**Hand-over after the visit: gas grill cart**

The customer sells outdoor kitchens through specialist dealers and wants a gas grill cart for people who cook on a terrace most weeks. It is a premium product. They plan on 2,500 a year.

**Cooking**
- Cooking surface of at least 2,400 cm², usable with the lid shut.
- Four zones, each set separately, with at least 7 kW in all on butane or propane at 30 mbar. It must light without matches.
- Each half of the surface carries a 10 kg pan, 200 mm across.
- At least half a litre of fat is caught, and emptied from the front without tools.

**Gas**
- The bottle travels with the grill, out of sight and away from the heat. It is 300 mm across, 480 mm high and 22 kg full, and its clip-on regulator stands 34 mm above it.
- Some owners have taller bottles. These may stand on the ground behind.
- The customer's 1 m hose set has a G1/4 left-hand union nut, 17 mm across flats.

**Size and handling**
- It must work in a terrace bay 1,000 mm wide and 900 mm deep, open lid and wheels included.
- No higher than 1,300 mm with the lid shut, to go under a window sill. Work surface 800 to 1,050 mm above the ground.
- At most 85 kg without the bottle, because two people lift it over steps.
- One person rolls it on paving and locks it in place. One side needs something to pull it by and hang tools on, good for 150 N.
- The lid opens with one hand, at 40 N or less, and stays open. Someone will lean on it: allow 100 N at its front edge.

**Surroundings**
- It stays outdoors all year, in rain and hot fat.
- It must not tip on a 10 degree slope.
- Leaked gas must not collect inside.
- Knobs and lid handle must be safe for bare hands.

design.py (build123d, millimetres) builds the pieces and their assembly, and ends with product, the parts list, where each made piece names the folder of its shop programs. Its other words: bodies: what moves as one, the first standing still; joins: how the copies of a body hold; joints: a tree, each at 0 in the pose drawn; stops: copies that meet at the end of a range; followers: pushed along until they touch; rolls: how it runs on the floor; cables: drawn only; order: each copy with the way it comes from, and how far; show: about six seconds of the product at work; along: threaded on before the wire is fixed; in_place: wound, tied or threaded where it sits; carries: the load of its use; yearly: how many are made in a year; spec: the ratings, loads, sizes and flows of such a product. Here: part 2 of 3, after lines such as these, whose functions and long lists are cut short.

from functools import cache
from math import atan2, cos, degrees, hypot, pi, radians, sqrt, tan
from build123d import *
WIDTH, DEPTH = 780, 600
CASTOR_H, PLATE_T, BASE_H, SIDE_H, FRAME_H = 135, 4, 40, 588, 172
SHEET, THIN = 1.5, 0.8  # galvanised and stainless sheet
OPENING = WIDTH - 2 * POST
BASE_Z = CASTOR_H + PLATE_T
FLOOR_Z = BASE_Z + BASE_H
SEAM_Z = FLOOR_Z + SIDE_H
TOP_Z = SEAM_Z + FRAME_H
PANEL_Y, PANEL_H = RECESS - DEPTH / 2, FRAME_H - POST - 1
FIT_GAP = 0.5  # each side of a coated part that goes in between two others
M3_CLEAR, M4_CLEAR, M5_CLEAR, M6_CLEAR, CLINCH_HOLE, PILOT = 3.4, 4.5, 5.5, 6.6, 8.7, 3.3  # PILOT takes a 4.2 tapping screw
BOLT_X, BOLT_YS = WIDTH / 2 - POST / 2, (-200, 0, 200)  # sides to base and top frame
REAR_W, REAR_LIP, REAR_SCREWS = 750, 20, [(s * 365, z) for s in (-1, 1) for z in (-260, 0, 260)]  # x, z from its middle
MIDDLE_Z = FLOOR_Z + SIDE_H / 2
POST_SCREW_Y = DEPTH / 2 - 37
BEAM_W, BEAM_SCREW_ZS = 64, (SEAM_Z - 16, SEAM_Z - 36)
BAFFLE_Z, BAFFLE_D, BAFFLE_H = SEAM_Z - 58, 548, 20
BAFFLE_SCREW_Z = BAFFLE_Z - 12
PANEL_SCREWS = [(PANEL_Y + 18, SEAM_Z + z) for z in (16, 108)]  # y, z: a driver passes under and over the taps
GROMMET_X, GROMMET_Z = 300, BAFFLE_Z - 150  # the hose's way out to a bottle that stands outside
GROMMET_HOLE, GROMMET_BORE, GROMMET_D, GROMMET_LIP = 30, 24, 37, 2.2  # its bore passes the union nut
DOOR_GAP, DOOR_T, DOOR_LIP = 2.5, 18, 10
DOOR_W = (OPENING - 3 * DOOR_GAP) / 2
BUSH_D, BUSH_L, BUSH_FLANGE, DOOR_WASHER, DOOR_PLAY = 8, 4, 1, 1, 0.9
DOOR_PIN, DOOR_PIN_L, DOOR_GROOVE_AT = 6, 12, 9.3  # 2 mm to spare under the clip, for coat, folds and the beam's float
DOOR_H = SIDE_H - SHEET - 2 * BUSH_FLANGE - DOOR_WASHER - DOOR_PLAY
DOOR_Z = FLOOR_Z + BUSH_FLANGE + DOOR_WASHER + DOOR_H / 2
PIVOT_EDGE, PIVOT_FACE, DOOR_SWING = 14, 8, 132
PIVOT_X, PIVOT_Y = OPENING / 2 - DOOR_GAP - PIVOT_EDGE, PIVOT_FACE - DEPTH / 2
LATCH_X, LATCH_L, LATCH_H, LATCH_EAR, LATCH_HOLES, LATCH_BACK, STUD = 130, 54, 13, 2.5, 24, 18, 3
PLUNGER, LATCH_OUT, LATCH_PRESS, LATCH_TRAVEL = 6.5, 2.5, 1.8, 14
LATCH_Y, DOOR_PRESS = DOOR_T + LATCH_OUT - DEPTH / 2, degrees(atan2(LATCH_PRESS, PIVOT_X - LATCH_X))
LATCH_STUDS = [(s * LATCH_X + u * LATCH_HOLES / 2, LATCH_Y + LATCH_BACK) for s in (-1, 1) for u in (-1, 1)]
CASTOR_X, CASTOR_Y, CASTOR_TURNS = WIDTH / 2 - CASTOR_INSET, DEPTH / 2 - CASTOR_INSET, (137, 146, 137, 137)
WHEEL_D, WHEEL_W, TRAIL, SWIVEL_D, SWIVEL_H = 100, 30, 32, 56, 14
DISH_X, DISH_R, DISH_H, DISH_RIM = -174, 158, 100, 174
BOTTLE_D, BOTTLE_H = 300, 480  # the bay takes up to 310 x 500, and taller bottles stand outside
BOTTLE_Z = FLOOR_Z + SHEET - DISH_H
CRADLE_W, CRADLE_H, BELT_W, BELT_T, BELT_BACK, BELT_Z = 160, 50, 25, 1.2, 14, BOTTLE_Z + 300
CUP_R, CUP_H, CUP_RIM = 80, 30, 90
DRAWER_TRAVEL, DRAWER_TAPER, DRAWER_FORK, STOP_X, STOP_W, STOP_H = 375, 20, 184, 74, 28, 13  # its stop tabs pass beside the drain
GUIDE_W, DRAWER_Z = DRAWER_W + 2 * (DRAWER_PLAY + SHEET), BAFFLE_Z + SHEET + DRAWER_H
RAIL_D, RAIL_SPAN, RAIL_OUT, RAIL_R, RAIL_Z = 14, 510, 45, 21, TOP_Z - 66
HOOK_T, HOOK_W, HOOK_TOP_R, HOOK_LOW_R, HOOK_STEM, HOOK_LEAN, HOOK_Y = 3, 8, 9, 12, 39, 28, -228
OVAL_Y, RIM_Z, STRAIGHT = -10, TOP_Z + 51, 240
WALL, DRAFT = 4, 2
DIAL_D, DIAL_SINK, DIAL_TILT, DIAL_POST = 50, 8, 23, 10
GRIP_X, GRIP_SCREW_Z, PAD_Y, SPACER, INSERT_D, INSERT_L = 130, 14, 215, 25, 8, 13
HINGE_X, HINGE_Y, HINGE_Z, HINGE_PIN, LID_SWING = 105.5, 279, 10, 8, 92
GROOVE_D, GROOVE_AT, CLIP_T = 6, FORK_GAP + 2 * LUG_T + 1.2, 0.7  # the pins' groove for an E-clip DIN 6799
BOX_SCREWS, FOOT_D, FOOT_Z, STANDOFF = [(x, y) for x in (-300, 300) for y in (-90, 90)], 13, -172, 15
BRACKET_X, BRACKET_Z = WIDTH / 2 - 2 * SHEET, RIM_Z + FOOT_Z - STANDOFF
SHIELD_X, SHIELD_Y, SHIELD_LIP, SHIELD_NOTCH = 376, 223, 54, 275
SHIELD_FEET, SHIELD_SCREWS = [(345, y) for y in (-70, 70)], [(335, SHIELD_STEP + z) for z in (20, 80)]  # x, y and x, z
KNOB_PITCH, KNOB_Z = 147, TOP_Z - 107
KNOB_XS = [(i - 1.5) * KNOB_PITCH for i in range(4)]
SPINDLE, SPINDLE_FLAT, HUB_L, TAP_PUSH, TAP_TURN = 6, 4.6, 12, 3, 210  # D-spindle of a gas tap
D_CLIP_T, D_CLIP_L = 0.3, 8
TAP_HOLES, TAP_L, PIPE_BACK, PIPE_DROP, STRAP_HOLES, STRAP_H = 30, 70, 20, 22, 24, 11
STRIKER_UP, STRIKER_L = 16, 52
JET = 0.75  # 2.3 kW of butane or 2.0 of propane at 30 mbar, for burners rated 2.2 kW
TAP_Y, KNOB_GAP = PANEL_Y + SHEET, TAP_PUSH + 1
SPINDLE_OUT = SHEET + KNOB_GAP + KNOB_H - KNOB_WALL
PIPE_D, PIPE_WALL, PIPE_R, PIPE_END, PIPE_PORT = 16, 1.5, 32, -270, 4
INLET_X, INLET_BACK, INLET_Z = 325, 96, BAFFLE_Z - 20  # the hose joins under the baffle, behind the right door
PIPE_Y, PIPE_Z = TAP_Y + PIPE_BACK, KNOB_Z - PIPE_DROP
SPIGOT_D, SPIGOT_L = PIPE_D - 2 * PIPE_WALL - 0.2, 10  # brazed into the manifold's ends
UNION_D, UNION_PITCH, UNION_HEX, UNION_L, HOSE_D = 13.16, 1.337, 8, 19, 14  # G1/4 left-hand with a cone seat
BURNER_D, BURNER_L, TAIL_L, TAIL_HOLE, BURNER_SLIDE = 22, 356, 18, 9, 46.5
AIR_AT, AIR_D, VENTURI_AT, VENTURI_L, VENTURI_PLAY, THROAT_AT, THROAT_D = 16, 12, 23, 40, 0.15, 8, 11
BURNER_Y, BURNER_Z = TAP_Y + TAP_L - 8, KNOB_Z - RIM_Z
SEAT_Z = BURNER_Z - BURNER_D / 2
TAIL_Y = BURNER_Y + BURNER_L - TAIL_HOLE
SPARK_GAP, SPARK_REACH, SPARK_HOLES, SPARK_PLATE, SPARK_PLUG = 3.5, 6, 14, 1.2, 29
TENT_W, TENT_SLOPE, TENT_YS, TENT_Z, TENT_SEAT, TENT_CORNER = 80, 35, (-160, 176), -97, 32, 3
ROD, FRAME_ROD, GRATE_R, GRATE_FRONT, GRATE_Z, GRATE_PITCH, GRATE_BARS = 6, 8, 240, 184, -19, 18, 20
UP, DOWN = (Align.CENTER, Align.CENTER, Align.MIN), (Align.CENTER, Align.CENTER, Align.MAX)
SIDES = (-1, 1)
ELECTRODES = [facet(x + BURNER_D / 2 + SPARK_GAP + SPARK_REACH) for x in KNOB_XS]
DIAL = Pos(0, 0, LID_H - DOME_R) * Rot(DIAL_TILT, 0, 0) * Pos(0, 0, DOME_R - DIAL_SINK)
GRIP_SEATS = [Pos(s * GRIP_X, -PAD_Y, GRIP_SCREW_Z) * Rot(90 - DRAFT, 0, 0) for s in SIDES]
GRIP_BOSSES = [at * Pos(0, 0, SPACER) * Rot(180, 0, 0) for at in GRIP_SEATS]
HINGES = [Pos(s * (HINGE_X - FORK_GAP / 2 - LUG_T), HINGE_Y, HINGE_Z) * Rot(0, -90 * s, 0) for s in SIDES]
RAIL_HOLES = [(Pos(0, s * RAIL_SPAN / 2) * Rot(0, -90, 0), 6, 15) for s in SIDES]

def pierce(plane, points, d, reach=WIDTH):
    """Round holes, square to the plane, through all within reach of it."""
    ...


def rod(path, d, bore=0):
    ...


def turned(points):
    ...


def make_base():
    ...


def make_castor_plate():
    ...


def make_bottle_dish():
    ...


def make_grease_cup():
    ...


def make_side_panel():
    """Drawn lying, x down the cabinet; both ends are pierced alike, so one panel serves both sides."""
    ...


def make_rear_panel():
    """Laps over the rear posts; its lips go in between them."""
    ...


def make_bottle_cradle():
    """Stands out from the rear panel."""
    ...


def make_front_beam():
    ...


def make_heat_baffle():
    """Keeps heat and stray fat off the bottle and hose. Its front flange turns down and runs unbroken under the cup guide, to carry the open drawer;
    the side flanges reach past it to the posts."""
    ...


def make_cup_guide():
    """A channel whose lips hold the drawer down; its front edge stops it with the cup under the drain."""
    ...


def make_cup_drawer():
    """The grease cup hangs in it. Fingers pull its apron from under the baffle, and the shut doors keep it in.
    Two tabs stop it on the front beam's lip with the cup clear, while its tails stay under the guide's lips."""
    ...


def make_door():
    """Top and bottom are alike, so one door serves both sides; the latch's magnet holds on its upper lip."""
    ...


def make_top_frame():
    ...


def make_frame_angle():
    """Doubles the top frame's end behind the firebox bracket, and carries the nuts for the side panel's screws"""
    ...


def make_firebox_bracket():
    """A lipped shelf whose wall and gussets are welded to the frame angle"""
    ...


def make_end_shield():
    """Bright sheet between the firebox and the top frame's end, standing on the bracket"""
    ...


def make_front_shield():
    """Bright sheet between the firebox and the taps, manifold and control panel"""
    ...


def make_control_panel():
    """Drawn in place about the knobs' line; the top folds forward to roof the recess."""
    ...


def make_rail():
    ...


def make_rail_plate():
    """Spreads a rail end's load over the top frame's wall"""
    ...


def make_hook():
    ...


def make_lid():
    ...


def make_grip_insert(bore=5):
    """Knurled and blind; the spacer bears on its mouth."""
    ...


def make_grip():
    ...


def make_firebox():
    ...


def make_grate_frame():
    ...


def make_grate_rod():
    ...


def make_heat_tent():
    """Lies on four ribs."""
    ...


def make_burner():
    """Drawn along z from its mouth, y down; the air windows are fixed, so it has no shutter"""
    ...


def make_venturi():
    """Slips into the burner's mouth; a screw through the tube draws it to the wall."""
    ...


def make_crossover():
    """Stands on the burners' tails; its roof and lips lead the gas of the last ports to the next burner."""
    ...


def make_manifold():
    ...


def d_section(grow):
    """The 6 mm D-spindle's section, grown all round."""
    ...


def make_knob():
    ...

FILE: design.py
# Bought parts

def make_tap_body():
    """Barbecue tap: front plate on z = 0, saddle below, striker above, jet in the neck's end, whose cone leads the burner on."""
    with BuildPart() as body:
        with BuildSketch():
            SlotOverall(TAP_HOLES + 10, 10)
        extrude(amount=-5)
        add(turned([(3.1, 0), (10.5, 0), (10.5, -30), (6, -32), (6, 10 - TAP_L), (9.9, 10 - TAP_L), (9.9, 4 - TAP_L), (6, -TAP_L), (3, -TAP_L),
                    (3, 6 - TAP_L), (1.5, 6 - TAP_L), (1.5, -26), (5.05, -26), (5.05, -4), (3.1, -4)]))
        with Locations((0, 1 - PIPE_DROP, -PIPE_BACK)):
            Box(14, 13, STRAP_HOLES + 9, align=(Align.CENTER, Align.MIN, Align.CENTER))
        with Locations((0, STRIKER_UP, -4)):
            Cylinder(6.5, STRIKER_L - 11, align=DOWN)
            Cylinder(1.2, STRIKER_L - 4, align=DOWN)
        pierce(Plane.XY, [(0, 0)], 6.2, 5)
        pierce(Plane.XY, [(s * TAP_HOLES / 2, 0) for s in SIDES], 4, 5)
        pierce(Plane.YZ, [(-PIPE_DROP, -PIPE_BACK)], PIPE_D)
        saddle = Plane.XZ.offset(PIPE_DROP)
        pierce(saddle, [(0, -PIPE_BACK)], 3, PIPE_DROP)
        pierce(saddle, [(0, -PIPE_BACK)], 10.4, PIPE_D / 2 + 1.5)
        pierce(saddle, [(0, s * STRAP_HOLES / 2 - PIPE_BACK) for s in SIDES], 4, 12)
    return body.part

def make_tap_plug():
    """It is lapped and greased, and drawn with play"""
    with BuildPart() as plug:
        add(turned([(3.05, -4), (5, -4), (5, -26), (1.5, -26), (1.5, 2 - PIPE_BACK), (0, 2 - PIPE_BACK), (0, -8.5 - TAP_PUSH), (3.05, -8.5 - TAP_PUSH)]))
        pierce(Plane.YZ.offset(-5), [(0, -PIPE_BACK)], 3, 5)  # full-flame port, shut as drawn
        with BuildSketch(Plane.XY.offset(-PIPE_BACK)):  # a groove that tapers from the port to 0.18 mm2 at the low stop: 37 % of full flow
            Rectangle(12, 6, align=(Align.CENTER, Align.MIN))
            with Locations((0.9, 0)):
                Circle(4.5, mode=Mode.SUBTRACT)
        extrude(amount=0.22, both=True, mode=Mode.SUBTRACT)
    return plug.part


def make_tap_spindle():
    with BuildPart() as spindle:
        with Locations((0, 0, SPINDLE_OUT)):
            Cylinder(SPINDLE / 2, SPINDLE_OUT + 8, align=DOWN)
        with Locations((0, SPINDLE_FLAT - SPINDLE / 2, 4)):
            Box(SPINDLE, SPINDLE, SPINDLE_OUT, align=(Align.CENTER, Align.MIN, Align.MIN), mode=Mode.SUBTRACT)
    return spindle.part


def make_d_clip():
    """Its barbs bite into the knob's hub, and its tongue presses on the spindle's flat."""
    r, bite = SPINDLE / 2 + D_CLIP_T, 0.25
    with BuildPart() as clip:
        extrude(d_section(D_CLIP_T), amount=-D_CLIP_L)
        with BuildSketch(Plane.XZ):
            Polygon((0.2 - r, -2), (-r - bite, -5), (r + bite, -5), (r - 0.2, -2), align=None)
        extrude(amount=0.75, both=True)
        extrude(d_section(0), amount=-D_CLIP_L, mode=Mode.SUBTRACT)
        with Locations((0, SPINDLE_FLAT - SPINDLE / 2, -D_CLIP_L / 2)):
            Box(2, 2 * bite, 2)
        Box(0.6, SPINDLE, D_CLIP_L, align=(Align.CENTER, Align.MAX, Align.MAX), mode=Mode.SUBTRACT)  # open seam
    return clip.part


def make_tap_seal():
    with BuildPart() as seal:
        add(turned([(2.2, 4), (5, 4), (5, PIPE_D / 2 + 1.5), (2.2, PIPE_D / 2 + 1.5)]))
        pierce(Plane.YZ, [(0, 0)], PIPE_D - 0.7)
    return seal.part


def make_tap_strap():
    with BuildPart() as strap:
        with Locations((0, 0, -1)):
            Box(14, STRAP_HOLES + 9, STRAP_H - 1, align=DOWN)
        pierce(Plane.YZ, [(0, 0)], PIPE_D)
        pierce(Plane.XY, [(0, s * STRAP_HOLES / 2) for s in SIDES], M4_CLEAR)
    return strap.part


def make_jet():
    with BuildPart() as jet:
        with BuildSketch():
            RegularPolygon(3.5, 6, major_radius=False)
        extrude(amount=3.5)
        Cylinder(3, 4.5, align=DOWN)
        add(turned([(0, -4.5), (1.5, -4.5), (1.5, 1.3), (JET / 2, 2.4), (JET / 2, 3.5), (0, 3.5)]), mode=Mode.SUBTRACT)
    return jet.part


def make_inlet_nipple():
    """Brazed into the manifold at z = 0; its hexagon takes a second spanner."""
    r = UNION_D / 2
    with BuildPart() as nipple:
        add(make_nut(8, 17, UNION_HEX))
        add(turned([(3, -SPIGOT_L), (SPIGOT_D / 2, -SPIGOT_L), (SPIGOT_D / 2, 1), (r, 1), (r, UNION_L), (5, UNION_L), (3, UNION_L - 2)]))
    return nipple.part


def make_hose_tail():
    """Drawn from the nipple's end; the nut draws its cone into the seat."""
    barbs = [p for z in (16, 21, 26) for p in ((4, z), (4.5, z))]  # for 8 mm LPG hose
    return turned([(2.8, -1.5), (3.5, -1.5), (5.6, 0.6), (5.6, 3), (4.5, 3), (4.5, 11), (4, 11), *barbs, (3.9, 31), (2.8, 31)])


def make_union_nut():
    with BuildPart() as nut:
        add(make_nut(9.4, 17, 14).moved(Pos(0, 0, -8)))
        with Locations((0, 0, 3)):
            Cylinder(UNION_D / 2, 11, align=DOWN, mode=Mode.SUBTRACT)
    return nut.part


def make_end_plug():
    return turned([(0, -SPIGOT_L), (SPIGOT_D / 2, -SPIGOT_L), (SPIGOT_D / 2, 0), (PIPE_D / 2, 0), (PIPE_D / 2, 2), (0, 2)])


def make_hose_ferrule():
    r = HOSE_D / 2
    return turned([(4.5, 0), (r + 0.8, 0), (r + 0.8, 16), (r, 16), (r, 1.5), (4.5, 1.5)])


def make_hose_grommet():
    """The panel's outer face lies on z = 0."""
    with BuildPart() as grommet:
        with Locations((0, 0, GROMMET_LIP / 2), (0, 0, -SHEET - GROMMET_LIP / 2)):
            Cylinder(GROMMET_D / 2, GROMMET_LIP)
        fillet(edges().filter_by(GeomType.CIRCLE), 0.8)
        Cylinder(GROMMET_HOLE / 2, SHEET, align=DOWN)
        pierce(Plane.XY, [(0, 0)], GROMMET_BORE)
    return grommet.part


def make_electrode_ceramic():
    return turned([(1, -20), (3, -20), (3, SPARK_PLATE), (4.5, SPARK_PLATE), (4.5, SPARK_PLATE + 4), (3, SPARK_PLATE + 4), (3, 25), (1, 25)])


def make_electrode_bracket():
    with BuildPart() as bracket:
        with BuildSketch():
            SlotCenterToCenter(SPARK_HOLES, 12)
        extrude(amount=SPARK_PLATE)
        pierce(Plane.XY, [(-SPARK_HOLES / 2, 0)], 6.04)
        pierce(Plane.XY, [(SPARK_HOLES / 2, 0)], 4.3)
    return bracket.part.moved(Pos(SPARK_HOLES / 2, 0))


def make_electrode_wire():
    path = FilletPolyline((0, 0, -20), (0, 0, 36), (-SPARK_REACH, 0, 36), radius=2.4).wire()
    with BuildPart() as wire:
        add(rod(path, 2))
        with Locations((0, 0, -SPARK_PLUG)):
            Cylinder(2, SPARK_PLUG - 20, align=UP)  # terminal
    return wire.part


def make_thermometer():
    r, post = DIAL_D / 2, DIAL_POST / 2
    with BuildPart() as case:
        add(turned([(0, -55), (2, -55), (2, -13), (post, -13), (post, 0), (r - 3, 0), (r, 7), (r - 1, 9), (r - 3, 9), (r - 3, 5), (0, 5)]))
        with Locations((0, 0, 5)), PolarLocations(r - 7, 10, -45, 300):
            Box(5, 0.8, 0.6, mode=Mode.SUBTRACT)
    return case.part


def make_needle():
    with BuildPart() as needle:
        with BuildSketch(Plane.XY.offset(5)):
            Polygon((-16, -12), (5, 2), (3, 4.5), align=None)
            Circle(2.5)
        extrude(amount=1)
    return needle.part


def make_ring(bore, outer, height):
    return turned([(bore / 2, 0), (outer / 2, 0), (outer / 2, height), (bore / 2, height)])


def make_dial_glass():
    with BuildPart() as glass:
        with Locations((0, 0, 7)):
            Cylinder(DIAL_D / 2 - 3, 1.5, align=UP)
    return glass.part


def make_nut(d, flats, height):
    with BuildPart() as nut:
        with BuildSketch():
            RegularPolygon(flats / 2, 6, major_radius=False)
            Circle(d / 2, mode=Mode.SUBTRACT)
        extrude(amount=height)
    return nut.part


def make_screw(d, length, head, height):
    with BuildPart() as screw:
        Cylinder(head / 2, height, align=UP)
        fillet(edges().group_by(Axis.Z)[-1], 0.6 * height)
        Cylinder(d / 2, length, align=DOWN)
    return screw.part


def make_clinch_nut():
    return turned([(3, -0.9), (CLINCH_HOLE / 2, -0.9), (CLINCH_HOLE / 2, 0), (5.5, 0), (5.5, 4), (3, 4)])


def make_stud():
    with BuildPart() as stud:
        Cylinder(STUD / 2, 12, align=UP)
    return stud.part


def make_door_bush():
    bore, end = DOOR_PIN / 2 + 0.05, BUSH_FLANGE - BUSH_L
    return turned([(bore, end), (BUSH_D / 2, end), (BUSH_D / 2, 0), (6, 0), (6, BUSH_FLANGE), (bore, BUSH_FLANGE)])


def make_latch_holder():
    """Push-to-open latch: its flange lies on z = 0, and the plunger points along x."""
    with BuildPart() as holder:
        with BuildSketch(Plane.YZ):
            Rectangle(LATCH_H, LATCH_H / 2, align=(Align.CENTER, Align.MIN))
            with Locations((0, LATCH_H / 2)):
                Circle(LATCH_H / 2)
        extrude(amount=-LATCH_L)
        with BuildSketch(), Locations((-LATCH_BACK, 0)):
            RectangleRounded(24, LATCH_HOLES + 10, 4)
            with GridLocations(0, LATCH_HOLES, 1, 2):
                SlotOverall(7, 4, mode=Mode.SUBTRACT)  # the latch is slid to set the door flush
        extrude(amount=LATCH_EAR)
        pierce(Plane.YZ, [(0, LATCH_H / 2)], PLUNGER + 0.2, LATCH_L - 2)
    return holder.part


def make_latch_plunger():
    with BuildPart() as plunger:
        with Locations(Pos(LATCH_OUT, 0, LATCH_H / 2) * Rot(0, 90, 0)):
            Cylinder(PLUNGER / 2, 2 * LATCH_TRAVEL, align=DOWN)
            chamfer(edges().sort_by(Axis.X)[-1], 0.4)
            add(make_ring(PLUNGER - 2.4, PLUNGER - 1.8, 0.5).moved(Pos(0, 0, -0.5)), mode=Mode.SUBTRACT)  # round the magnet
    return plunger.part


def make_clevis_pin(d, length, head, height, groove, groove_at):
    with BuildPart() as pin:
        Cylinder(head / 2, height, align=UP)
        Cylinder(d / 2, length, align=DOWN)
        add(make_ring(groove, head, CLIP_T + 0.05).moved(Pos(0, 0, -groove_at)), mode=Mode.SUBTRACT)
    return pin.part

def make_e_clip(groove):
    with BuildPart() as clip:
        add(make_ring(groove, groove + 6, CLIP_T))
        Box(12, groove - 0.7, 2 * CLIP_T, align=(Align.MIN, Align.CENTER, Align.CENTER), mode=Mode.SUBTRACT)
    return clip.part

def make_castor_head():
    r, neck = SWIVEL_D / 2, -SWIVEL_H
    return turned([(0, 20), (6, 20), (6, 0), (r - 3, 0), (r, -3), (r, neck), (6, neck), (6, neck - 6.4), (9, neck - 6.4), (9, neck - 9), (0, neck - 9)])


def make_castor_fork(brake):
    top, axle = -SWIVEL_H - 0.3, WHEEL_D / 2 - CASTOR_H
    with BuildPart() as fork:
        with BuildSketch(Plane.XY.offset(top)):
            Circle(SWIVEL_D / 2)
            with Locations((TRAIL - 8, 0)):
                Circle(SWIVEL_D / 2 - 1)
            make_hull()
        extrude(amount=-CASTOR_H)
        with BuildSketch(Plane.XZ):
            Polygon((-30, top), (-30, axle + 12), (TRAIL, axle - 16), (TRAIL + 18, axle - 6), (TRAIL + 14, axle + 30), (SWIVEL_D / 2, top), align=None)
        extrude(amount=SWIVEL_D, both=True, mode=Mode.INTERSECT)
        with BuildSketch(Plane.YZ), Locations((0, axle)):
            RectangleRounded(WHEEL_W + 4, WHEEL_D + 8, 6)
        extrude(amount=WHEEL_D, both=True, mode=Mode.SUBTRACT)
        if brake:  # the pedal, drawn released
            with BuildSketch(Plane.XZ):
                Polygon((24, top - 1), (44, top - 1), (52, -8), (78, -10), (78, -20), (56, -32), (30, -30), align=None)
            extrude(amount=WHEEL_W / 2, both=True)
        with Locations(Pos(TRAIL, 0, axle) * Rot(90, 0, 0)):
            Cylinder(4, WHEEL_W + 6)
        pierce(Plane.XY, [(0, 0)], 12.2, 30)
        pierce(Plane.XY.offset(top - 9), [(0, 0)], 19, 3.1)
    return fork.part


def make_castor_wheel():
    r, w = WHEEL_D / 2, WHEEL_W / 2
    half = [(4.1, w + 1.8), (10, w + 1.8), (12, w - 6), (r - 16, w - 6), (r - 13, w), (r, w)]
    with BuildPart() as wheel:
        add(turned(half + [(u, -v) for u, v in half[::-1]]))
        fillet(edges().filter_by(GeomType.CIRCLE).group_by(SortBy.RADIUS)[-1], 9)
    return wheel.part


def make_gas_bottle():
    r = BOTTLE_D / 2
    with BuildPart() as bottle:
        with Locations((0, 0, 20)):
            Cylinder(r, BOTTLE_H - 70, align=UP)
        fillet(edges().filter_by(GeomType.CIRCLE), 90)
        add(make_ring(2 * r - 56, 2 * r - 50, 70))
        with Locations((0, 0, BOTTLE_H)):
            Cylinder(11, 60, align=DOWN)
    return bottle.part


def make_bottle_belt():
    """Round the bottle and through the cradle, with its cam buckle in front."""
    r = BOTTLE_D / 2
    with BuildPart() as belt:
        with BuildSketch():
            Circle(r)
            with Locations((0, r + BELT_BACK)):
                Rectangle(CRADLE_W, 1, align=(Align.CENTER, Align.MAX))
            make_hull()
            inner = face()
            offset(amount=BELT_T)
            add(inner, mode=Mode.SUBTRACT)
        extrude(amount=BELT_W / 2, both=True)
        with Locations((0, -r - BELT_T / 4)):
            Box(40, 12, BELT_W + 8, align=(Align.CENTER, Align.MAX, Align.CENTER))
    return belt.part


def make_regulator():
    with BuildPart() as regulator:
        add(turned([(0, 0), (11, 0), (11, -16), (18, -16), (18, 6), (34, 10), (34, 22), (20, 34), (0, 34)]))
        with Locations(Pos(0, 0, 16) * Rot(90, 0, 0)):
            Cylinder(4.5, 60, align=UP)
    return regulator.part


# Places of the copies

OVAL = Pos(0, OVAL_Y, RIM_Z)
FLIP = Rot(180, 0, 0)
CORNERS = [(-1, -1), (1, -1), (1, 1), (-1, 1)]
CASTORS = [Pos(u * CASTOR_X, v * CASTOR_Y, CASTOR_H) * Rot(0, 0, turn) for (u, v), turn in zip(CORNERS, CASTOR_TURNS)]
WHEELS = [at * Pos(TRAIL, 0, WHEEL_D / 2 - CASTOR_H) * Rot(90, 0, 0) for at in CASTORS]
BOLTS = [(s * BOLT_X, y) for s in SIDES for y in BOLT_YS]
TAPS = [Pos(x, TAP_Y, KNOB_Z) * Rot(90, 0, 0) for x in KNOB_XS]
MANIFOLD = Pos(0, PIPE_Y, PIPE_Z)
INLET = Pos(INLET_X, PIPE_Y + INLET_BACK, INLET_Z) * FLIP
UNION = INLET * Pos(0, 0, UNION_L)
LATCHES = [Pos(s * LATCH_X, LATCH_Y, SEAM_Z - SHEET) * Rot(0, 180, -90) for s in SIDES]
LOW_PIN_Z = FLOOR_Z + DOOR_WASHER + BUSH_L + CLIP_T - DOOR_GROOVE_AT  # the lower pins hang by their clips, the upper ones by their heads
PIVOTS = [at for s in SIDES for at in (Pos(s * PIVOT_X, PIVOT_Y, LOW_PIN_Z) * FLIP, Pos(s * PIVOT_X, PIVOT_Y, SEAM_Z))]
BUSHES = [at for s in SIDES for at in (Pos(s * PIVOT_X, PIVOT_Y, DOOR_Z - DOOR_H / 2) * FLIP, Pos(s * PIVOT_X, PIVOT_Y, DOOR_Z + DOOR_H / 2))]
FEET = [Pos(x, y + OVAL_Y, BRACKET_Z - SHEET) * FLIP for x, y in BOX_SCREWS]
RAIL_ENDS = [Pos(WIDTH / 2 - SHEET, 0, RAIL_Z) * at for at, _, _ in RAIL_HOLES]
GRIP_ENDS = [OVAL * at * Pos(0, 0, SPACER + WALL) for at in GRIP_BOSSES]
BURNERS = [Plane((x, BURNER_Y, KNOB_Z), (1, 0, 0), (0, 1, 0)).location for x in KNOB_XS]
REGULATOR = Pos(DISH_X, 0, BOTTLE_Z + BOTTLE_H) * Rot(0, 0, 90)
NOZZLE = REGULATOR * Pos(0, -45, 16) * Rot(90, 0, 0)


def inside(points, gap=0):
    """Screws that go outward into both posts, at (y, z) points."""
    return [Pos(s * (OPENING / 2 - SHEET - gap), y, z) * Rot(0, -90 * s, 0) for s in SIDES for y, z in points]


def names(piece, *numbers):
    return [f"{piece}-{n}" for n in numbers]


def count(piece, n):
    return names(piece, *range(1, n + 1))


if __name__ == "__main__":
    castor_plate, side_panel, door, end_shield = make_castor_plate(), make_side_panel(), make_door(), make_end_shield()
    angle, bracket, rail_plate = make_frame_angle(), make_firebox_bracket(), make_rail_plate()
    burner, venturi, tent, knob, grate_frame, grate_rod = make_burner(), make_venturi(), make_heat_tent(), make_knob(), make_grate_frame(), make_grate_rod()
    head, brake_fork, fork, wheel = make_castor_head(), make_castor_fork(True), make_castor_fork(False), make_castor_wheel()
    tap, plug, spindle, seal, strap, jet = make_tap_body(), make_tap_plug(), make_tap_spindle(), make_tap_seal(), make_tap_strap(), make_jet()
    ceramic, holder, wire, d_clip = make_electrode_ceramic(), make_electrode_bracket(), make_electrode_wire(), make_d_clip()
    bush, latch, plunger, stud = make_door_bush(), make_latch_holder(), make_latch_plunger(), make_stud()
    pin, clip = make_clevis_pin(HINGE_PIN, 25, 14, 3, GROOVE_D, GROOVE_AT), make_e_clip(GROOVE_D)
    door_pin, door_clip = make_clevis_pin(DOOR_PIN, DOOR_PIN_L, 10, 1.5, DOOR_PIN - 1, DOOR_GROOVE_AT), make_e_clip(DOOR_PIN - 1)
    clinch_nut, m12_nut, m3_nut, spacer = make_clinch_nut(), make_nut(12, 18, 14.4), make_nut(STUD, 5.5, 4), make_ring(5.3, 12, SPACER)
    m6x10, m6x16, m6x30 = [make_screw(6, length, 10.5, 3.3) for length in (10, 16, 30)]
    m4x6, m4x8, m4x10, m4x20 = [make_screw(4, length, 8, 3.1) for length in (6, 8, 10, 20)]
    m5x40, m3x5, sheet_screw = make_screw(5, 40, 9.5, 2.75), make_screw(3, 5, 5.6, 2.4), make_screw(4.2, 9.5, 8, 3.1)
    assembly = Compound(children=[
        Pos(0, 0, FLOOR_Z) * make_base(),  # Base-1
        *[Pos(u * CASTOR_X, v * CASTOR_Y, CASTOR_H) * Rot(0, 0, 180 + 90 * i) * castor_plate for i, (u, v) in enumerate(CORNERS)],  # Castor plate
        *[Pos(u * CASTOR_X, v * CASTOR_Y, BASE_Z) * m12_nut for u, v in CORNERS],  # Castor nut
        Pos(DISH_X, 0, BOTTLE_Z) * make_bottle_dish(),  # Bottle dish-1
        *[at * head for at in CASTORS],  # Castor head
        *[at * brake_fork for at in CASTORS[:2]],  # Braked castor fork
        *[at * fork for at in CASTORS[2:]],  # Castor fork
        *[at * wheel for at in WHEELS],  # Castor wheel
        *[Pos(s * WIDTH / 2, 0, MIDDLE_Z) * Rot(0, 90 * s, 0) * side_panel for s in SIDES],  # Side panel
        Pos(0, DEPTH / 2 + SHEET, MIDDLE_Z) * Rot(-90, 0, 0) * make_rear_panel(),  # Rear panel-1
        Pos(GROMMET_X, DEPTH / 2 + SHEET, GROMMET_Z) * Rot(-90, 0, 0) * make_hose_grommet(),  # Hose grommet-1
        Pos(DISH_X, BOTTLE_D / 2, BELT_Z) * make_bottle_cradle(),  # Bottle cradle-1
        Pos(DISH_X, 0, BELT_Z) * make_bottle_belt(),  # Bottle belt-1
        Pos(0, 0, SEAM_Z) * make_front_beam(),  # Front beam-1
        Pos(0, 0, BAFFLE_Z) * make_heat_baffle(),  # Heat baffle-1
        Pos(0, OVAL_Y, BAFFLE_Z) * make_cup_guide(),  # Cup guide-1
        Pos(0, OVAL_Y, DRAWER_Z) * make_cup_drawer(),  # Cup drawer-1
        Pos(0, OVAL_Y, DRAWER_Z + THIN - CUP_H) * make_grease_cup(),  # Grease cup-1
        *[Pos(s * (DOOR_W + DOOR_GAP) / 2, -DEPTH / 2, DOOR_Z) * Rot(90, 0, 90 - 90 * s) * door for s in SIDES],  # Door
        *[at * bush for at in BUSHES],  # Door bush
        *[at * door_pin for at in PIVOTS],  # Door pin
        *[at * Pos(0, 0, -DOOR_GROOVE_AT) * Rot(0, 0, 180 * (at.position.X < 0)) * door_clip for at in PIVOTS],  # Door clip
        *[Pos(s * PIVOT_X, PIVOT_Y, FLOOR_Z) * make_ring(6.4, 12, DOOR_WASHER) for s in SIDES],  # Door washer
        *[at * latch for at in LATCHES],  # Latch holder
        *[at * plunger for at in LATCHES],  # Latch plunger
        Pos(0, 0, TOP_Z) * make_top_frame(),  # Top frame-1
        *[Rot(0, 0, a) * Pos(WIDTH / 2 - SHEET, 0, SEAM_Z) * angle for a in (180, 0)],  # Frame angle
        *[Pos(s * BRACKET_X, OVAL_Y, BRACKET_Z) * Rot(0, 0, 90 - 90 * s) * bracket for s in SIDES],  # Firebox bracket
        *[Pos(0, OVAL_Y, BRACKET_Z) * Rot(0, 0, a) * end_shield for a in (180, 0)],  # End shield
        Pos(0, OVAL_Y - SHIELD_Y + SHEET, KNOB_Z) * make_front_shield(),  # Front shield-1
        Pos(0, PANEL_Y, KNOB_Z) * make_control_panel(),  # Control panel-1
        Pos(WIDTH / 2, 0, RAIL_Z) * make_rail(),  # Rail-1
        *[at * rail_plate for at in RAIL_ENDS],  # Rail plate
        Pos(WIDTH / 2 + RAIL_OUT, HOOK_Y, RAIL_Z + (RAIL_D + HOOK_T) / 2 - HOOK_TOP_R) * Rot(90, 0, 0) * make_hook(),  # Hook-1
        OVAL * make_firebox(),  # Firebox-1
        OVAL * make_lid(),  # Lid-1
        OVAL * make_grip(),  # Grip-1
        *[OVAL * at * spacer for at in GRIP_BOSSES],  # Grip spacer
        *[OVAL * at * make_grip_insert() for at in GRIP_BOSSES],  # Grip insert
        OVAL * DIAL * make_thermometer(),  # Thermometer-1
        OVAL * DIAL * make_needle(),  # Thermometer needle-1
        OVAL * DIAL * make_dial_glass(),  # Thermometer glass-1
        OVAL * DIAL * Pos(0, 0, -WALL) * FLIP * make_nut(DIAL_POST, 16, 5),  # Thermometer nut-1
        *[OVAL * at * pin for at in HINGES],  # Hinge pin
        *[OVAL * at * Pos(0, 0, -GROOVE_AT) * Rot(0, 0, -90) * clip for at in HINGES],  # E-clip
        *[OVAL * Pos(0, 0, GRATE_Z + FRAME_ROD / 2) * Rot(0, a, 0) * grate_frame for a in (180, 0)],  # Grate frame
        *[OVAL * Pos(0, 0, GRATE_Z + FRAME_ROD + ROD / 2) * Rot(0, a, 0) * grate_rod for a in (180, 0)],  # Grate rod
        *[OVAL * Pos(x, sum(TENT_YS) / 2, TENT_Z) * tent for x in KNOB_XS],  # Heat tent
        *[at * burner for at in BURNERS],  # Burner
        *[at * Pos(0, -VENTURI_PLAY, VENTURI_AT) * venturi for at in BURNERS],  # Venturi
        *[at * Pos(0, -BURNER_D / 2, VENTURI_AT + THROAT_AT) * Rot(90, 0, 0) * m3x5 for at in BURNERS],  # Venturi screw
        Pos(0, TAIL_Y, RIM_Z + SEAT_Z + 2 * THIN) * make_crossover(),  # Crossover-1
        *[OVAL * at * ceramic for at in ELECTRODES],  # Electrode ceramic
        *[OVAL * at * Rot(0, 0, -90) * holder for at in ELECTRODES],  # Electrode bracket
        *[OVAL * at * wire for at in ELECTRODES],  # Electrode wire
        MANIFOLD * make_manifold(),  # Manifold-1
        INLET * make_inlet_nipple(),  # Inlet nipple-1
        UNION * make_hose_tail(),  # Hose tail-1
        UNION * make_union_nut(),  # Union nut-1
        MANIFOLD * Pos(PIPE_END, 0) * Rot(0, -90, 0) * make_end_plug(),  # End plug-1
        *[at * tap for at in TAPS],  # Gas tap body
        *[at * plug for at in TAPS],  # Gas tap plug
        *[at * spindle for at in TAPS],  # Gas tap spindle
        *[MANIFOLD * Pos(x, 0) * seal for x in KNOB_XS],  # Tap seal
        *[MANIFOLD * Pos(x, 0) * strap for x in KNOB_XS],  # Tap strap
        *[at * Pos(0, 0, -TAP_L) * FLIP * jet for at in TAPS],  # Gas jet
        *[at * Pos(0, 0, SHEET + KNOB_GAP) * knob for at in TAPS],  # Knob
        *[at * Pos(0, 0, SPINDLE_OUT) * d_clip for at in TAPS],  # Knob clip
        Pos(DISH_X, 0, BOTTLE_Z) * make_gas_bottle(),  # Gas bottle-1
        REGULATOR * make_regulator(),  # Regulator-1
        *[at * make_hose_ferrule() for at in (UNION * Pos(0, 0, 9), NOZZLE * Pos(0, 0, -3))],  # Hose ferrule
        *[Pos(x, y, FLOOR_Z - SHEET) * FLIP * clinch_nut for x, y in BOLTS],  # Clinch nut
        *[Pos(x, y, SEAM_Z + SHEET) * clinch_nut for x, y in BOLTS],  # Clinch nut
        *[Pos(x, y, FLOOR_Z + SHEET) * m6x10 for x, y in BOLTS],  # Cabinet screw
        *[Pos(x, y, SEAM_Z - SHEET) * FLIP * m6x10 for x, y in BOLTS],  # Cabinet screw
        *[at * Pos(0, 0, PLATE_T) * m6x16 for at in RAIL_ENDS],  # Rail screw
        *[at * Pos(0, 0, -SHEET - STANDOFF) * make_ring(6.4, 14, STANDOFF) for at in FEET],  # Firebox spacer
        *[at * make_ring(6.4, 18, 1.6) for at in FEET],  # Firebox washer
        *[at * Pos(0, 0, 1.6) * make_ring(6.1, 11.8, 1.6) for at in FEET],  # Firebox lock washer
        *[at * Pos(0, 0, 1.6 + 1.6) * m6x30 for at in FEET],  # Firebox screw
        *[Pos(s * x, y + OVAL_Y, BRACKET_Z - SHEET) * FLIP * sheet_screw for s in SIDES for x, y in SHIELD_FEET],  # Shield screw
        *[Pos(s * x, OVAL_Y - SHIELD_Y + SHEET + THIN, z) * Rot(-90, 0, 0) * sheet_screw for s in SIDES for x, z in SHIELD_SCREWS],  # Shield screw
        *[Pos(x, DEPTH / 2 + SHEET, MIDDLE_Z + z) * Rot(-90, 0, 0) * sheet_screw for x, z in REAR_SCREWS],  # Rear screw
        *[at * sheet_screw for at in inside([(s * POST_SCREW_Y, BAFFLE_SCREW_Z) for s in SIDES])],  # Baffle screw
        *[at * sheet_screw for at in inside([(-POST_SCREW_Y, z) for z in BEAM_SCREW_ZS])],  # Beam screw
        *[at * sheet_screw for at in inside(PANEL_SCREWS, FIT_GAP)],  # Panel screw
        *[Pos(x, y, SEAM_Z) * FLIP * stud for x, y in LATCH_STUDS],  # Latch stud
        *[Pos(x, y, SEAM_Z - SHEET - LATCH_EAR) * FLIP * make_ring(3.2, 7, 0.5) for x, y in LATCH_STUDS],  # Latch washer

        *[Pos(x, y, SEAM_Z - SHEET - LATCH_EAR - 0.5) * FLIP * m3_nut for x, y in LATCH_STUDS],  # Latch nut
        *[at * make_ring(5.3, 10, 1) for at in GRIP_ENDS],  # Grip washer

        *[at * Pos(0, 0, 1) * make_ring(5.1, 9.2, 1.2) for at in GRIP_ENDS],  # Lock washer
        *[at * Pos(0, 0, 1 + 1.2) * m5x40 for at in GRIP_ENDS],  # Grip screw
        *[at * Pos(s * TAP_HOLES / 2, 0, SHEET) * m4x6 for at in TAPS for s in SIDES],  # Tap screw
        *[MANIFOLD * Pos(x, s * STRAP_HOLES / 2, -STRAP_H) * FLIP * m4x20 for x in KNOB_XS for s in SIDES],  # Strap screw
        *[Pos(x, TAIL_Y, RIM_Z + SEAT_Z + 3 * THIN) * m4x10 for x in KNOB_XS],  # Burner screw
        *[OVAL * at * Pos(0, -SPARK_HOLES, SPARK_PLATE) * m4x8 for at in ELECTRODES],  # Electrode screw
    ])

GALVANISED, STAINLESS, ALUMINIUM = "galvanised steel DX51D", "stainless steel 304", "aluminium A380"
BLACK, GREY, BRIGHT = "#2a2a28 paint", "#4a4a4a paint", "stainless steel"
CASTOR = "nylon swivel castor 100 x 30, stem M12 x 20, 80 kg, set of four, two with brake"
TAP = "barbecue gas tap with piezo striker, spindle 6, saddle for 16 tube, for a 2.2 kW burner"
LATCH, HOSE = "screw-on magnetic push latch 54 x 34, 14 mm travel", "LPG hose set 8 x 14, 1 m, crimped, with G1/4 left-hand union nut"
ELECTRODE, THERMOMETER = "bracket spark electrode, ceramic 6 x 45, M4 screw", "bimetal lid thermometer 50 mm, 50 to 350 C, post M10x1"
FOUR, FORKS = range(1, 5), count("Braked castor fork", 2) + count("Castor fork", 2)
DOORS = [(1, -1, "left door"), (2, 1, "right door")]
ABOVE, BELOW, FRONT, BEHIND, LEFT, RIGHT = [0, 0, 1], [0, 0, -1], [0, -1, 0], [0, 1, 0], [-1, 0, 0], [1, 0, 0]


def made(name, material, finish, **more):
    return {name: {"folder": name.lower().replace(" ", "_"), "material": material, "finish": finish, **more}}


def bought(name, what, material=STAINLESS, finish=BRIGHT, **more):
    return {name: {"bought": what, "material": material, "finish": finish, **more}}


def thread(male, d, pitch, start, end):
    return {"male": male, "d": d, "pitch": pitch, "from": list(start), "to": list(end)}


def put(copies, way=ABOVE, travel=40):
    return {"put": [copies] if isinstance(copies, str) else copies, "from": list(way), "travel": travel}


def steer(copies, *path):
    return {"put": [copies] if isinstance(copies, str) else copies, "path": [list(move) for move in path]}


def group(name, first, *steps):
    return {"group": name, "steps": [{"put": [first] if isinstance(first, str) else first}, *steps]}


def in_pairs(piece, first, n, *path):
    """n copies on the left, then n on the right; the path is the left one."""
    return [steer(names(piece, *range(start, start + n)), *[(s * x, y, z) for x, y, z in path]) for s, start in ((1, first), (-1, first + n))]


def hinge(name, on, at, axis, **more):
    return {"name": name, "type": "hinge", "on": on, "moves": name, "at": list(at), "axis": list(axis), **more}


def slide(name, on, at, axis, **more):
    return {**hinge(name, on, at, axis, **more), "type": "slide"}


def point(at, x, y, z):
    return list((at * Pos(x, y, z)).position)


DIAL_AXIS, SPARK_AXIS, GRIP_AXIS = [Plane(at).z_dir for at in (DIAL, ELECTRODES[0], GRIP_SEATS[0])]

product = {
    "name": "Four-burner gas grill on a cabinet",
    "yearly": 2500,
    "pieces": {
        **{k: v for name in ("Base", "Side panel", "Rear panel", "Front beam", "Door", "Top frame", "Frame angle", "Firebox bracket", "Control panel", "Bottle cradle")
           for k, v in made(name, GALVANISED, BLACK).items()},
        **{k: v for name in ("Heat baffle", "Cup guide", "End shield", "Front shield") for k, v in made(name, GALVANISED, "zinc steel").items()},
        **made("Castor plate", "mild steel S235", BLACK), **made("Rail plate", "mild steel S235", BLACK),
        **made("Bottle dish", "steel DC01", BLACK),
        **{k: v for name in ("Grease cup", "Cup drawer", "Hook", "Grate frame", "Grate rod", "Heat tent", "Burner", "Crossover", "Manifold")
           for k, v in made(name, STAINLESS, BRIGHT).items()},
        **made("Rail", STAINLESS, BRIGHT, threads=[thread(False, d, 1, at.position, point(at, 0, 0, -depth)) for at, d, depth in RAIL_HOLES]),
        **made("Lid", ALUMINIUM, GREY), **made("Firebox", ALUMINIUM, "#3a3a3a paint"), **made("Venturi", ALUMINIUM, "aluminium"),
        **made("Grip", "bakelite PF-GF, heat-resistant", "#262626 plastic"),
        **made("Knob", "PA6-GF30", "#161616 plastic"),
        **bought("Knob clip", "barbed spring D-clip for a 6 mm spindle", "stainless spring steel 301", flexible=True),
        **bought("Castor head", CASTOR, "steel", "#303030 plastic", grams=110, threads=[thread(True, 12, 1.75, (0, 0, 0), (0, 0, 20))]),
        **bought("Braked castor fork", CASTOR, "PA6-GF30", "#262626 plastic", grams=190),
        **bought("Castor fork", CASTOR, "PA6-GF30", "#262626 plastic", grams=160),
        **bought("Castor wheel", CASTOR, "rubber", "#3c3c3c rubber", grams=200),
        **bought("Door bush", "flanged plain bush 6 x 8 x 4, flange 12, plastic", "PA6", "dark grey plastic"),
        **bought("Door washer", "plastic washer M6, 6.4 x 12 x 1, thin, nylon", "PA6", "black plastic"),
        **bought("Door pin", f"grooved clevis pin {DOOR_PIN} x {DOOR_PIN_L}, stainless A2", finish="blackened steel"), **bought("Door clip", "DIN6799 5", "stainless spring steel 301"),
        **bought("Latch holder", LATCH, "ABS", "black plastic", grams=8), **bought("Latch plunger", LATCH, "acetal (POM)", "black plastic", grams=2),
        **bought("Latch stud", "STUD M3x12", "steel", BLACK),
        **bought("Bottle belt", "webbing belt 25 x 1200 with cam buckle", "polyester webbing", "black fabric", grams=60, flexible=True),
        **bought("Grip spacer", "steatite spacer 5.3 x 12 x 25", "ceramic", "#303030 ceramic"),
        **bought("Grip insert", "blind knurled insert M5, 8 x 13, for moulding in", "brass", "brass", threads=[thread(False, 5, 0.8, (0, 0, 0), (0, 0, 2 - INSERT_L))]),
        **bought("Thermometer", THERMOMETER, grams=45, threads=[thread(True, DIAL_POST, 1, (0, 0, 0), (0, 0, -13))]),
        **bought("Thermometer needle", THERMOMETER, finish="#c0281e paint"),
        **bought("Thermometer glass", THERMOMETER, "glass", "clear"), **bought("Thermometer nut", "ISO4035 M10x1"),
        **bought("Hinge pin", "grooved clevis pin 8 x 25, stainless A2"), **bought("E-clip", "DIN6799 6", "stainless spring steel 301"),
        **bought("Gas tap body", TAP, "brass", "brass", grams=140, threads=[
            thread(False, 6, 0.75, (0, 0, -TAP_L), (0, 0, 6 - TAP_L)),
            *[thread(False, 4, 0.7, (s * TAP_HOLES / 2, 0, 0), (s * TAP_HOLES / 2, 0, -5)) for s in SIDES],
            *[thread(False, 4, 0.7, (0, 1 - PIPE_DROP, z), (0, 12 - PIPE_DROP, z)) for z in (s * STRAP_HOLES / 2 - PIPE_BACK for s in SIDES)]]),
        **bought("Gas tap plug", TAP, "brass", "brass"), **bought("Gas tap spindle", TAP, "steel", "zinc steel"),
        **bought("Tap seal", "saddle seal for a gas tap on 16 tube", "rubber FKM", "black rubber"),
        **bought("Tap strap", "saddle strap for a gas tap on 16 tube", "aluminium", "aluminium"),
        **bought("Gas jet", f"gas jet M6x0.75, {JET} mm", "brass", "brass", threads=[thread(True, 6, 0.75, (0, 0, -4.5), (0, 0, 0))]),
        **bought("Inlet nipple", "brazing nipple G1/4 left-hand, for 16 x 1.5 tube", "brass", "brass", threads=[
            thread(True, UNION_D, UNION_PITCH, (0, 0, UNION_HEX), (0, 0, UNION_L))]),
        **bought("Union nut", HOSE, "brass", "brass", threads=[thread(False, UNION_D, UNION_PITCH, (0, 0, -8), (0, 0, 2))]),
        **bought("Hose tail", HOSE, "brass", "brass"),
        **bought("End plug", "brazing plug for 16 x 1.5 tube", "brass", "brass"), **bought("Hose ferrule", "crimp ferrule for 8 x 14 LPG hose"),
        **bought("Hose grommet", "open rubber grommet 24 x 30 x 37, for 1.5 mm sheet", "rubber EPDM", "black rubber", flexible=True),
        **bought("Electrode ceramic", ELECTRODE, "alumina ceramic", "white glazed ceramic"), **bought("Electrode bracket", ELECTRODE),
        **bought("Electrode wire", ELECTRODE, "heat-resisting steel"),
        **bought("Regulator", "clip-on LPG regulator 30 mbar, 1.5 kg/h", "zinc", "aluminium", grams=300),
        **bought("Gas bottle", "LPG bottle 300 x 480, full", "steel", "#d8b21c paint", grams=22000, prop=True),
        **bought("Clinch nut", "CLINCH M6", "steel", "zinc steel"),
        **bought("Firebox spacer", "steatite spacer 6.4 x 14 x 15", "ceramic", "white ceramic"),
        **bought("Firebox washer", "large washer ISO7093 M6, 18 x 1.6, stainless A2"),
        **bought("Firebox lock washer", "spring lock washer M6, DIN 127 B, 6.1 x 11.8 x 1.6", "stainless spring steel 301"),
        **bought("Lock washer", "spring lock washer M5, DIN 127 B, 5.1 x 9.2 x 1.2", "stainless spring steel 301"),
        **{k: v for name, what in (  # the screws of cabinet, rail and taps are set in thread lock, which isn't drawn
            ("Cabinet screw", "ISO7380 M6x10"), ("Rail screw", "ISO7380 M6x16"), ("Firebox screw", "ISO7380 M6x30"), ("Grip screw", "ISO7380 M5x40"),
            ("Rear screw", "TAPPING 4.2x9.5"), ("Baffle screw", "TAPPING 4.2x9.5"), ("Beam screw", "TAPPING 4.2x9.5"), ("Panel screw", "TAPPING 4.2x9.5"),
            ("Tap screw", "ISO7045 M4x6"), ("Strap screw", "ISO7045 M4x20"), ("Burner screw", "ISO7045 M4x10"), ("Electrode screw", "ISO7045 M4x8"),
            ("Shield screw", "TAPPING 4.2x9.5"), ("Venturi screw", "ISO7045 M3x5"), ("Latch washer", "ISO7089 M3"),
            ("Castor nut", "ISO7040 M12"), ("Latch nut", "ISO10511 M3"), ("Grip washer", "ISO7089 M5")) for k, v in bought(name, what).items()},
    },
    "bodies": {
        "frame": ["Base-1"],
        "lid": ["Lid-1", "Grip-1", *count("Grip spacer", 2), *count("Grip washer", 2), *count("Lock washer", 2), *count("Grip screw", 2),
                *count("Grip insert", 2), "Thermometer-1", "Thermometer needle-1", "Thermometer glass-1", "Thermometer nut-1"],
        **{door: [f"Door-{n}", *names("Door bush", 2 * n - 1, 2 * n)] for n, _, door in DOORS},
        **{f"latch {n}": [f"Latch plunger-{n}"] for n in (1, 2)},
        "drawer": ["Cup drawer-1", "Grease cup-1"], "hook": ["Hook-1"],
        **{f"tap {n}": [f"Gas tap plug-{n}"] for n in FOUR},
        **{f"push {n}": [f"Gas tap spindle-{n}", f"Knob clip-{n}", f"Knob-{n}"] for n in FOUR},
        **{f"swivel {n}": [FORKS[n - 1]] for n in FOUR},
        **{f"wheel {n}": [f"Castor wheel-{n}"] for n in FOUR},
    },
    "joins": [
        *[[f"Castor plate-{n}", "Base-1", "weld"] for n in FOUR], ["Bottle dish-1", "Base-1", "weld"], ["Bottle cradle-1", "Rear panel-1", "weld"],  # stitch welds
        ["Cup guide-1", "Heat baffle-1", "weld"],  # spot welds
        *[join for n in (1, 2) for join in (
            [f"Firebox bracket-{n}", f"Frame angle-{n}", "weld"], [f"Frame angle-{n}", "Top frame-1", "weld"], [f"Rail plate-{n}", "Top frame-1", "weld"],
            [f"Grate rod-{n}", f"Grate frame-{n}", "weld"],  # resistance welds; the frame's own butt weld is drawn as a gap
            [f"Grate frame-{n}", "Firebox-1", "rests"], [f"Grip insert-{n}", "Grip-1", "overmould"], [f"E-clip-{n}", f"Hinge pin-{n}", "snap"],
            [f"Door pin-{2 * n}", "Front beam-1", "rests"])],
        *[[f"Clinch nut-{n + 1}", sheet, "press"] for n, sheet in enumerate(6 * ["Base-1"] + sorted(3 * count("Frame angle", 2)))],
        *[join for n in FOUR for join in (
            [f"Door bush-{n}", f"Door-{(n + 1) // 2}", "press"], [f"Door clip-{n}", f"Door pin-{n}", "snap"],
            [f"Latch stud-{n}", "Front beam-1", "press"], [f"Knob clip-{n}", f"Knob-{n}", "press"], [f"Knob clip-{n}", f"Gas tap spindle-{n}", "clamp"],
            [f"Tap strap-{n}", "Manifold-1", "clamp"], [f"Heat tent-{n}", "Firebox-1", "rests"])],
        ["Inlet nipple-1", "Manifold-1", "solder"], ["End plug-1", "Manifold-1", "solder"],  # silver brazed by torch
        ["Hose ferrule-1", "Hose tail-1", "crimp"], ["Hose ferrule-2", "Regulator-1", "crimp"],  # over the hose, by its supplier
        ["Hose grommet-1", "Rear panel-1", "snap"],
        ["Grease cup-1", "Cup drawer-1", "rests"], ["Gas bottle-1", "Bottle dish-1", "rests"],
        ["Regulator-1", "Gas bottle-1", "clamp"],  # its own latch clips it to the bottle's valve
    ],
    "joints": [
        hinge("lid", "frame", point(OVAL, 0, HINGE_Y, HINGE_Z), LEFT, range=[0, LID_SWING]),  # open, it leans on its stops past centre
        *[joint for (n, s, door), at in zip(DOORS, LATCHES) for joint in (  # a push on the door frees the plunger, which throws it ajar
            hinge(door, "frame", (s * PIVOT_X, PIVOT_Y, DOOR_Z), (0, 0, s), range=[-DOOR_PRESS, DOOR_SWING], holds_by=[f"Door-{n}", f"Latch plunger-{n}"]),
            slide(f"latch {n}", "frame", point(at, 0, 0, LATCH_H / 2), FRONT, range=[-LATCH_PRESS, LATCH_TRAVEL]))],
        slide("drawer", "frame", (0, OVAL_Y, DRAWER_Z), FRONT, range=[0, DRAWER_TRAVEL], after={door: 100 for _, _, door in DOORS}),
        hinge("hook", "frame", (WIDTH / 2 + RAIL_OUT, HOOK_Y, RAIL_Z), BEHIND, slack=True),  # it also slides along the rail and lifts off
        *[joint for n, at in zip(FOUR, TAPS) for joint in (  # the tap's spring, its lock at off and its end stops stay undrawn
            hinge(f"tap {n}", "frame", at.position, FRONT, range=[0, TAP_TURN]),
            slide(f"push {n}", f"tap {n}", at.position, BEHIND, range=[0, TAP_PUSH]))],
        *[hinge(f"swivel {n}", "frame", at.position, ABOVE) for n, at in zip(FOUR, CASTORS)],
        *[hinge(f"wheel {n}", f"swivel {n}", at.position, Plane(at).z_dir) for n, at in zip(FOUR, WHEELS)],
    ],
    "stops": [
        *[{"joint": "lid", "at": at, "between": ["Lid-1", "Firebox-1"]} for at in (0, LID_SWING)],
        *[{"joint": door, "at": DOOR_SWING, "between": [f"Door-{n}", f"Side panel-{n}"]} for n, _, door in DOORS],
        {"joint": "drawer", "at": 0, "between": ["Cup drawer-1", "Cup guide-1"]},
        {"joint": "drawer", "at": DRAWER_TRAVEL, "between": ["Cup drawer-1", "Front beam-1"]},
    ],
    "followers": [{"joint": f"latch {n}", "between": [f"Latch plunger-{n}", f"Door-{n}"], "toward": 1} for n in (1, 2)],
    "rolls": {"along": list(Plane(CASTORS[0]).x_dir), "wheels": [[f"wheel {n}", f"Castor wheel-{n}"] for n in FOUR]},
    "cables": [
        {"d": HOSE_D, "finish": "#d9661f rubber", "through": [  # LPG hose, 8 mm bore, with a loop to lift the regulator off or to reach a bottle outside
            ["frame", point(UNION, 0, 0, 12), BELOW], ["frame", [200, -100, FLOOR_Z + 70], LEFT], ["frame", [70, -30, FLOOR_Z + 250], ABOVE],
            ["frame", point(NOZZLE, 0, 0, 0), LEFT]]},
        *[{"d": 2.5, "finish": "white silicone", "through": [  # ignition leads, looped clear of the burners; the spark returns through the tap's neck
            ["frame", point(tap, 0, STRIKER_UP, -STRIKER_L), BEHIND], ["frame", point(tap, 16, STRIKER_UP + 8, -STRIKER_L - 12), RIGHT],
            ["frame", point(tap, 32, STRIKER_UP - 2, -STRIKER_L - 7), BELOW], ["frame", point(OVAL * at, 0, 0, -SPARK_PLUG), BEHIND]]}
          for tap, at in zip(TAPS, ELECTRODES)],
    ],
    "order": [  # each weldment is powder coated before its bushes, shields and screws go on
        {"put": ["Base-1"]}, put(count("Clinch nut", 6), BELOW, 50), put("Bottle dish-1", travel=110), put(count("Castor plate", 4), BELOW),
        *[step for n, (u, v) in zip(FOUR, CORNERS) for step in (
            put([f"Castor head-{n}", FORKS[n - 1], f"Castor wheel-{n}"], BELOW), steer(f"Castor nut-{n}", (0, 0, 18), (-90 * u, -70 * v, 0), (0, 0, -100)))],
        put(count("Side panel", 2)),
        group("baffle", "Heat baffle-1", put("Cup guide-1")), put("@baffle", travel=100),
        *in_pairs("Baffle screw", 1, 2, (15, 0, 0), (0, 0, -40), (0, 650, 0)),
        group("drawer", "Cup drawer-1", put("Grease cup-1")), put("@drawer", FRONT, DEPTH),
        group("beam", "Front beam-1", put(count("Latch stud", 4)), put([*count("Latch holder", 2), *count("Latch plunger", 2)], BELOW, 60),
              put(count("Latch washer", 4), BELOW, 60), put(count("Latch nut", 4), BELOW, 60)),
        put("@beam", travel=60), *in_pairs("Beam screw", 1, 2, (15, 0, 0), (0, 0, -8), (0, 70, 0), (0, 0, 100)), put(count("Cabinet screw", 6)),
        *[step for n in FOUR for step in (
            group(f"burner {n}", f"Burner-{n}", put(f"Venturi-{n}", FRONT, 80), put(f"Venturi screw-{n}")),
            group(f"knob {n}", f"Knob-{n}", put(f"Knob clip-{n}", BEHIND)))],
        group("controls", "Manifold-1", put("Inlet nipple-1", BELOW), put("End plug-1", LEFT), put(count("Tap seal", 4)),
              *[put([f"Gas tap {part}-{n}" for part in ("body", "plug", "spindle")]) for n in FOUR],
              put(count("Tap strap", 4), BELOW), put(count("Strap screw", 8), BELOW), put(count("Gas jet", 4), BEHIND),  # leak tested here
              put("Control panel-1", FRONT, 70), put(count("Tap screw", 8), FRONT)),
        *[group(f"end {n}", f"Frame angle-{n}", put(names("Clinch nut", *range(4 + 3 * n, 7 + 3 * n)), travel=100), put(f"Firebox bracket-{n}", inward))
          for n, inward in ((1, RIGHT), (2, LEFT))],
        group("head", "Top frame-1", put(count("Rail plate", 2), BELOW, 150), put("@end 1", BELOW, 110), put("@end 2", BELOW, 110), put("Rail-1", RIGHT),
              steer(count("Rail screw", 2), (-18, 0, 0), (0, 25, 0), (-40, 0, 0), (0, 0, -140)),
              *in_pairs("End shield", 1, 1, (110, 0, 0), (0, 0, -180)), put(count("Shield screw", 4), BELOW, 60),
              put("@controls", FRONT, 180), *in_pairs("Panel screw", 1, 2, (13, 0, 0), (50, 0, 0), (0, 60, 0), (0, 0, -120)),
              steer("Front shield-1", (0, 233, 0), (0, 0, 180)), steer(names("Shield screw", 5, 6, 7, 8), (0, 223, 0), (0, 0, 120)),
              put(count("Firebox spacer", 4), travel=150), put("Firebox-1", travel=200),
              *[put(count(f"Firebox {part}", 4), BELOW, 70) for part in ("washer", "lock washer", "screw")],
              *[steer([f"Electrode {part}-{n}" for part in ("ceramic", "bracket", "wire")], SPARK_AXIS * 45, (0, 0, 180)) for n in FOUR],
              put(count("Electrode screw", 4), SPARK_AXIS),
              *[steer(f"@burner {n}", (0, BURNER_SLIDE, 0), (0, 0, 180)) for n in FOUR],  # one by one from inside, as the cook refits them after cleaning
              put("Crossover-1", travel=180), put(count("Burner screw", 4), travel=190), *[put(f"@knob {n}", FRONT) for n in FOUR]),
        put("@head", travel=110), *in_pairs("Cabinet screw", 7, 3, (0, 0, -110), (35, 0, 0), (0, 600, 0)),
        group("rear", "Rear panel-1", put("Bottle cradle-1", FRONT), put("Hose grommet-1", BEHIND)), put("@rear", BEHIND, 160), put(count("Rear screw", 6), BEHIND),
        steer("Gas bottle-1", (0, 0, DISH_H + 2), (0, -500, 0)), {"put": ["Bottle belt-1"], "in_place": "threaded"},
        group("regulator", "Regulator-1", put("Hose ferrule-2", RIGHT)), steer("@regulator", (0, 0, 20), (0, -400, 0)),
        group("union", "Hose tail-1", put("Union nut-1", BELOW), put("Hose ferrule-1", BELOW)), steer("@union", (0, 0, -20), (0, -200, 0)),
        put(count("Door washer", 2), FRONT),
        *[step for n, inward in ((1, RIGHT), (2, LEFT)) for step in (
            group(f"door {n}", f"Door-{n}", put(f"Door bush-{2 * n - 1}", BELOW), put(f"Door bush-{2 * n}")), put(f"@door {n}", FRONT),
            steer(f"Door pin-{2 * n - 1}", (0, 0, -15), Vector(inward) * 80, (0, 0, -40)), steer(f"Door pin-{2 * n}", (0, 0, 15), (0, -30, 0)),
            put(names("Door clip", 2 * n - 1, 2 * n), inward, 15))],
        put(count("Heat tent", 4), travel=140),
        *[step for n in (1, 2) for step in (group(f"grate {n}", f"Grate frame-{n}", put(f"Grate rod-{n}")), put(f"@grate {n}"))],
        group("grip", count("Grip insert", 2), put("Grip-1", GRIP_AXIS)),  # moulded round them
        group("lid", "Lid-1", put(["Thermometer-1", "Thermometer needle-1", "Thermometer glass-1"], DIAL_AXIS, 80),
              put("Thermometer nut-1", -DIAL_AXIS, 70), put(count("Grip spacer", 2), FRONT), put("@grip", FRONT),
              *[put(count(piece, 2), -GRIP_AXIS) for piece in ("Grip washer", "Lock washer", "Grip screw")]),
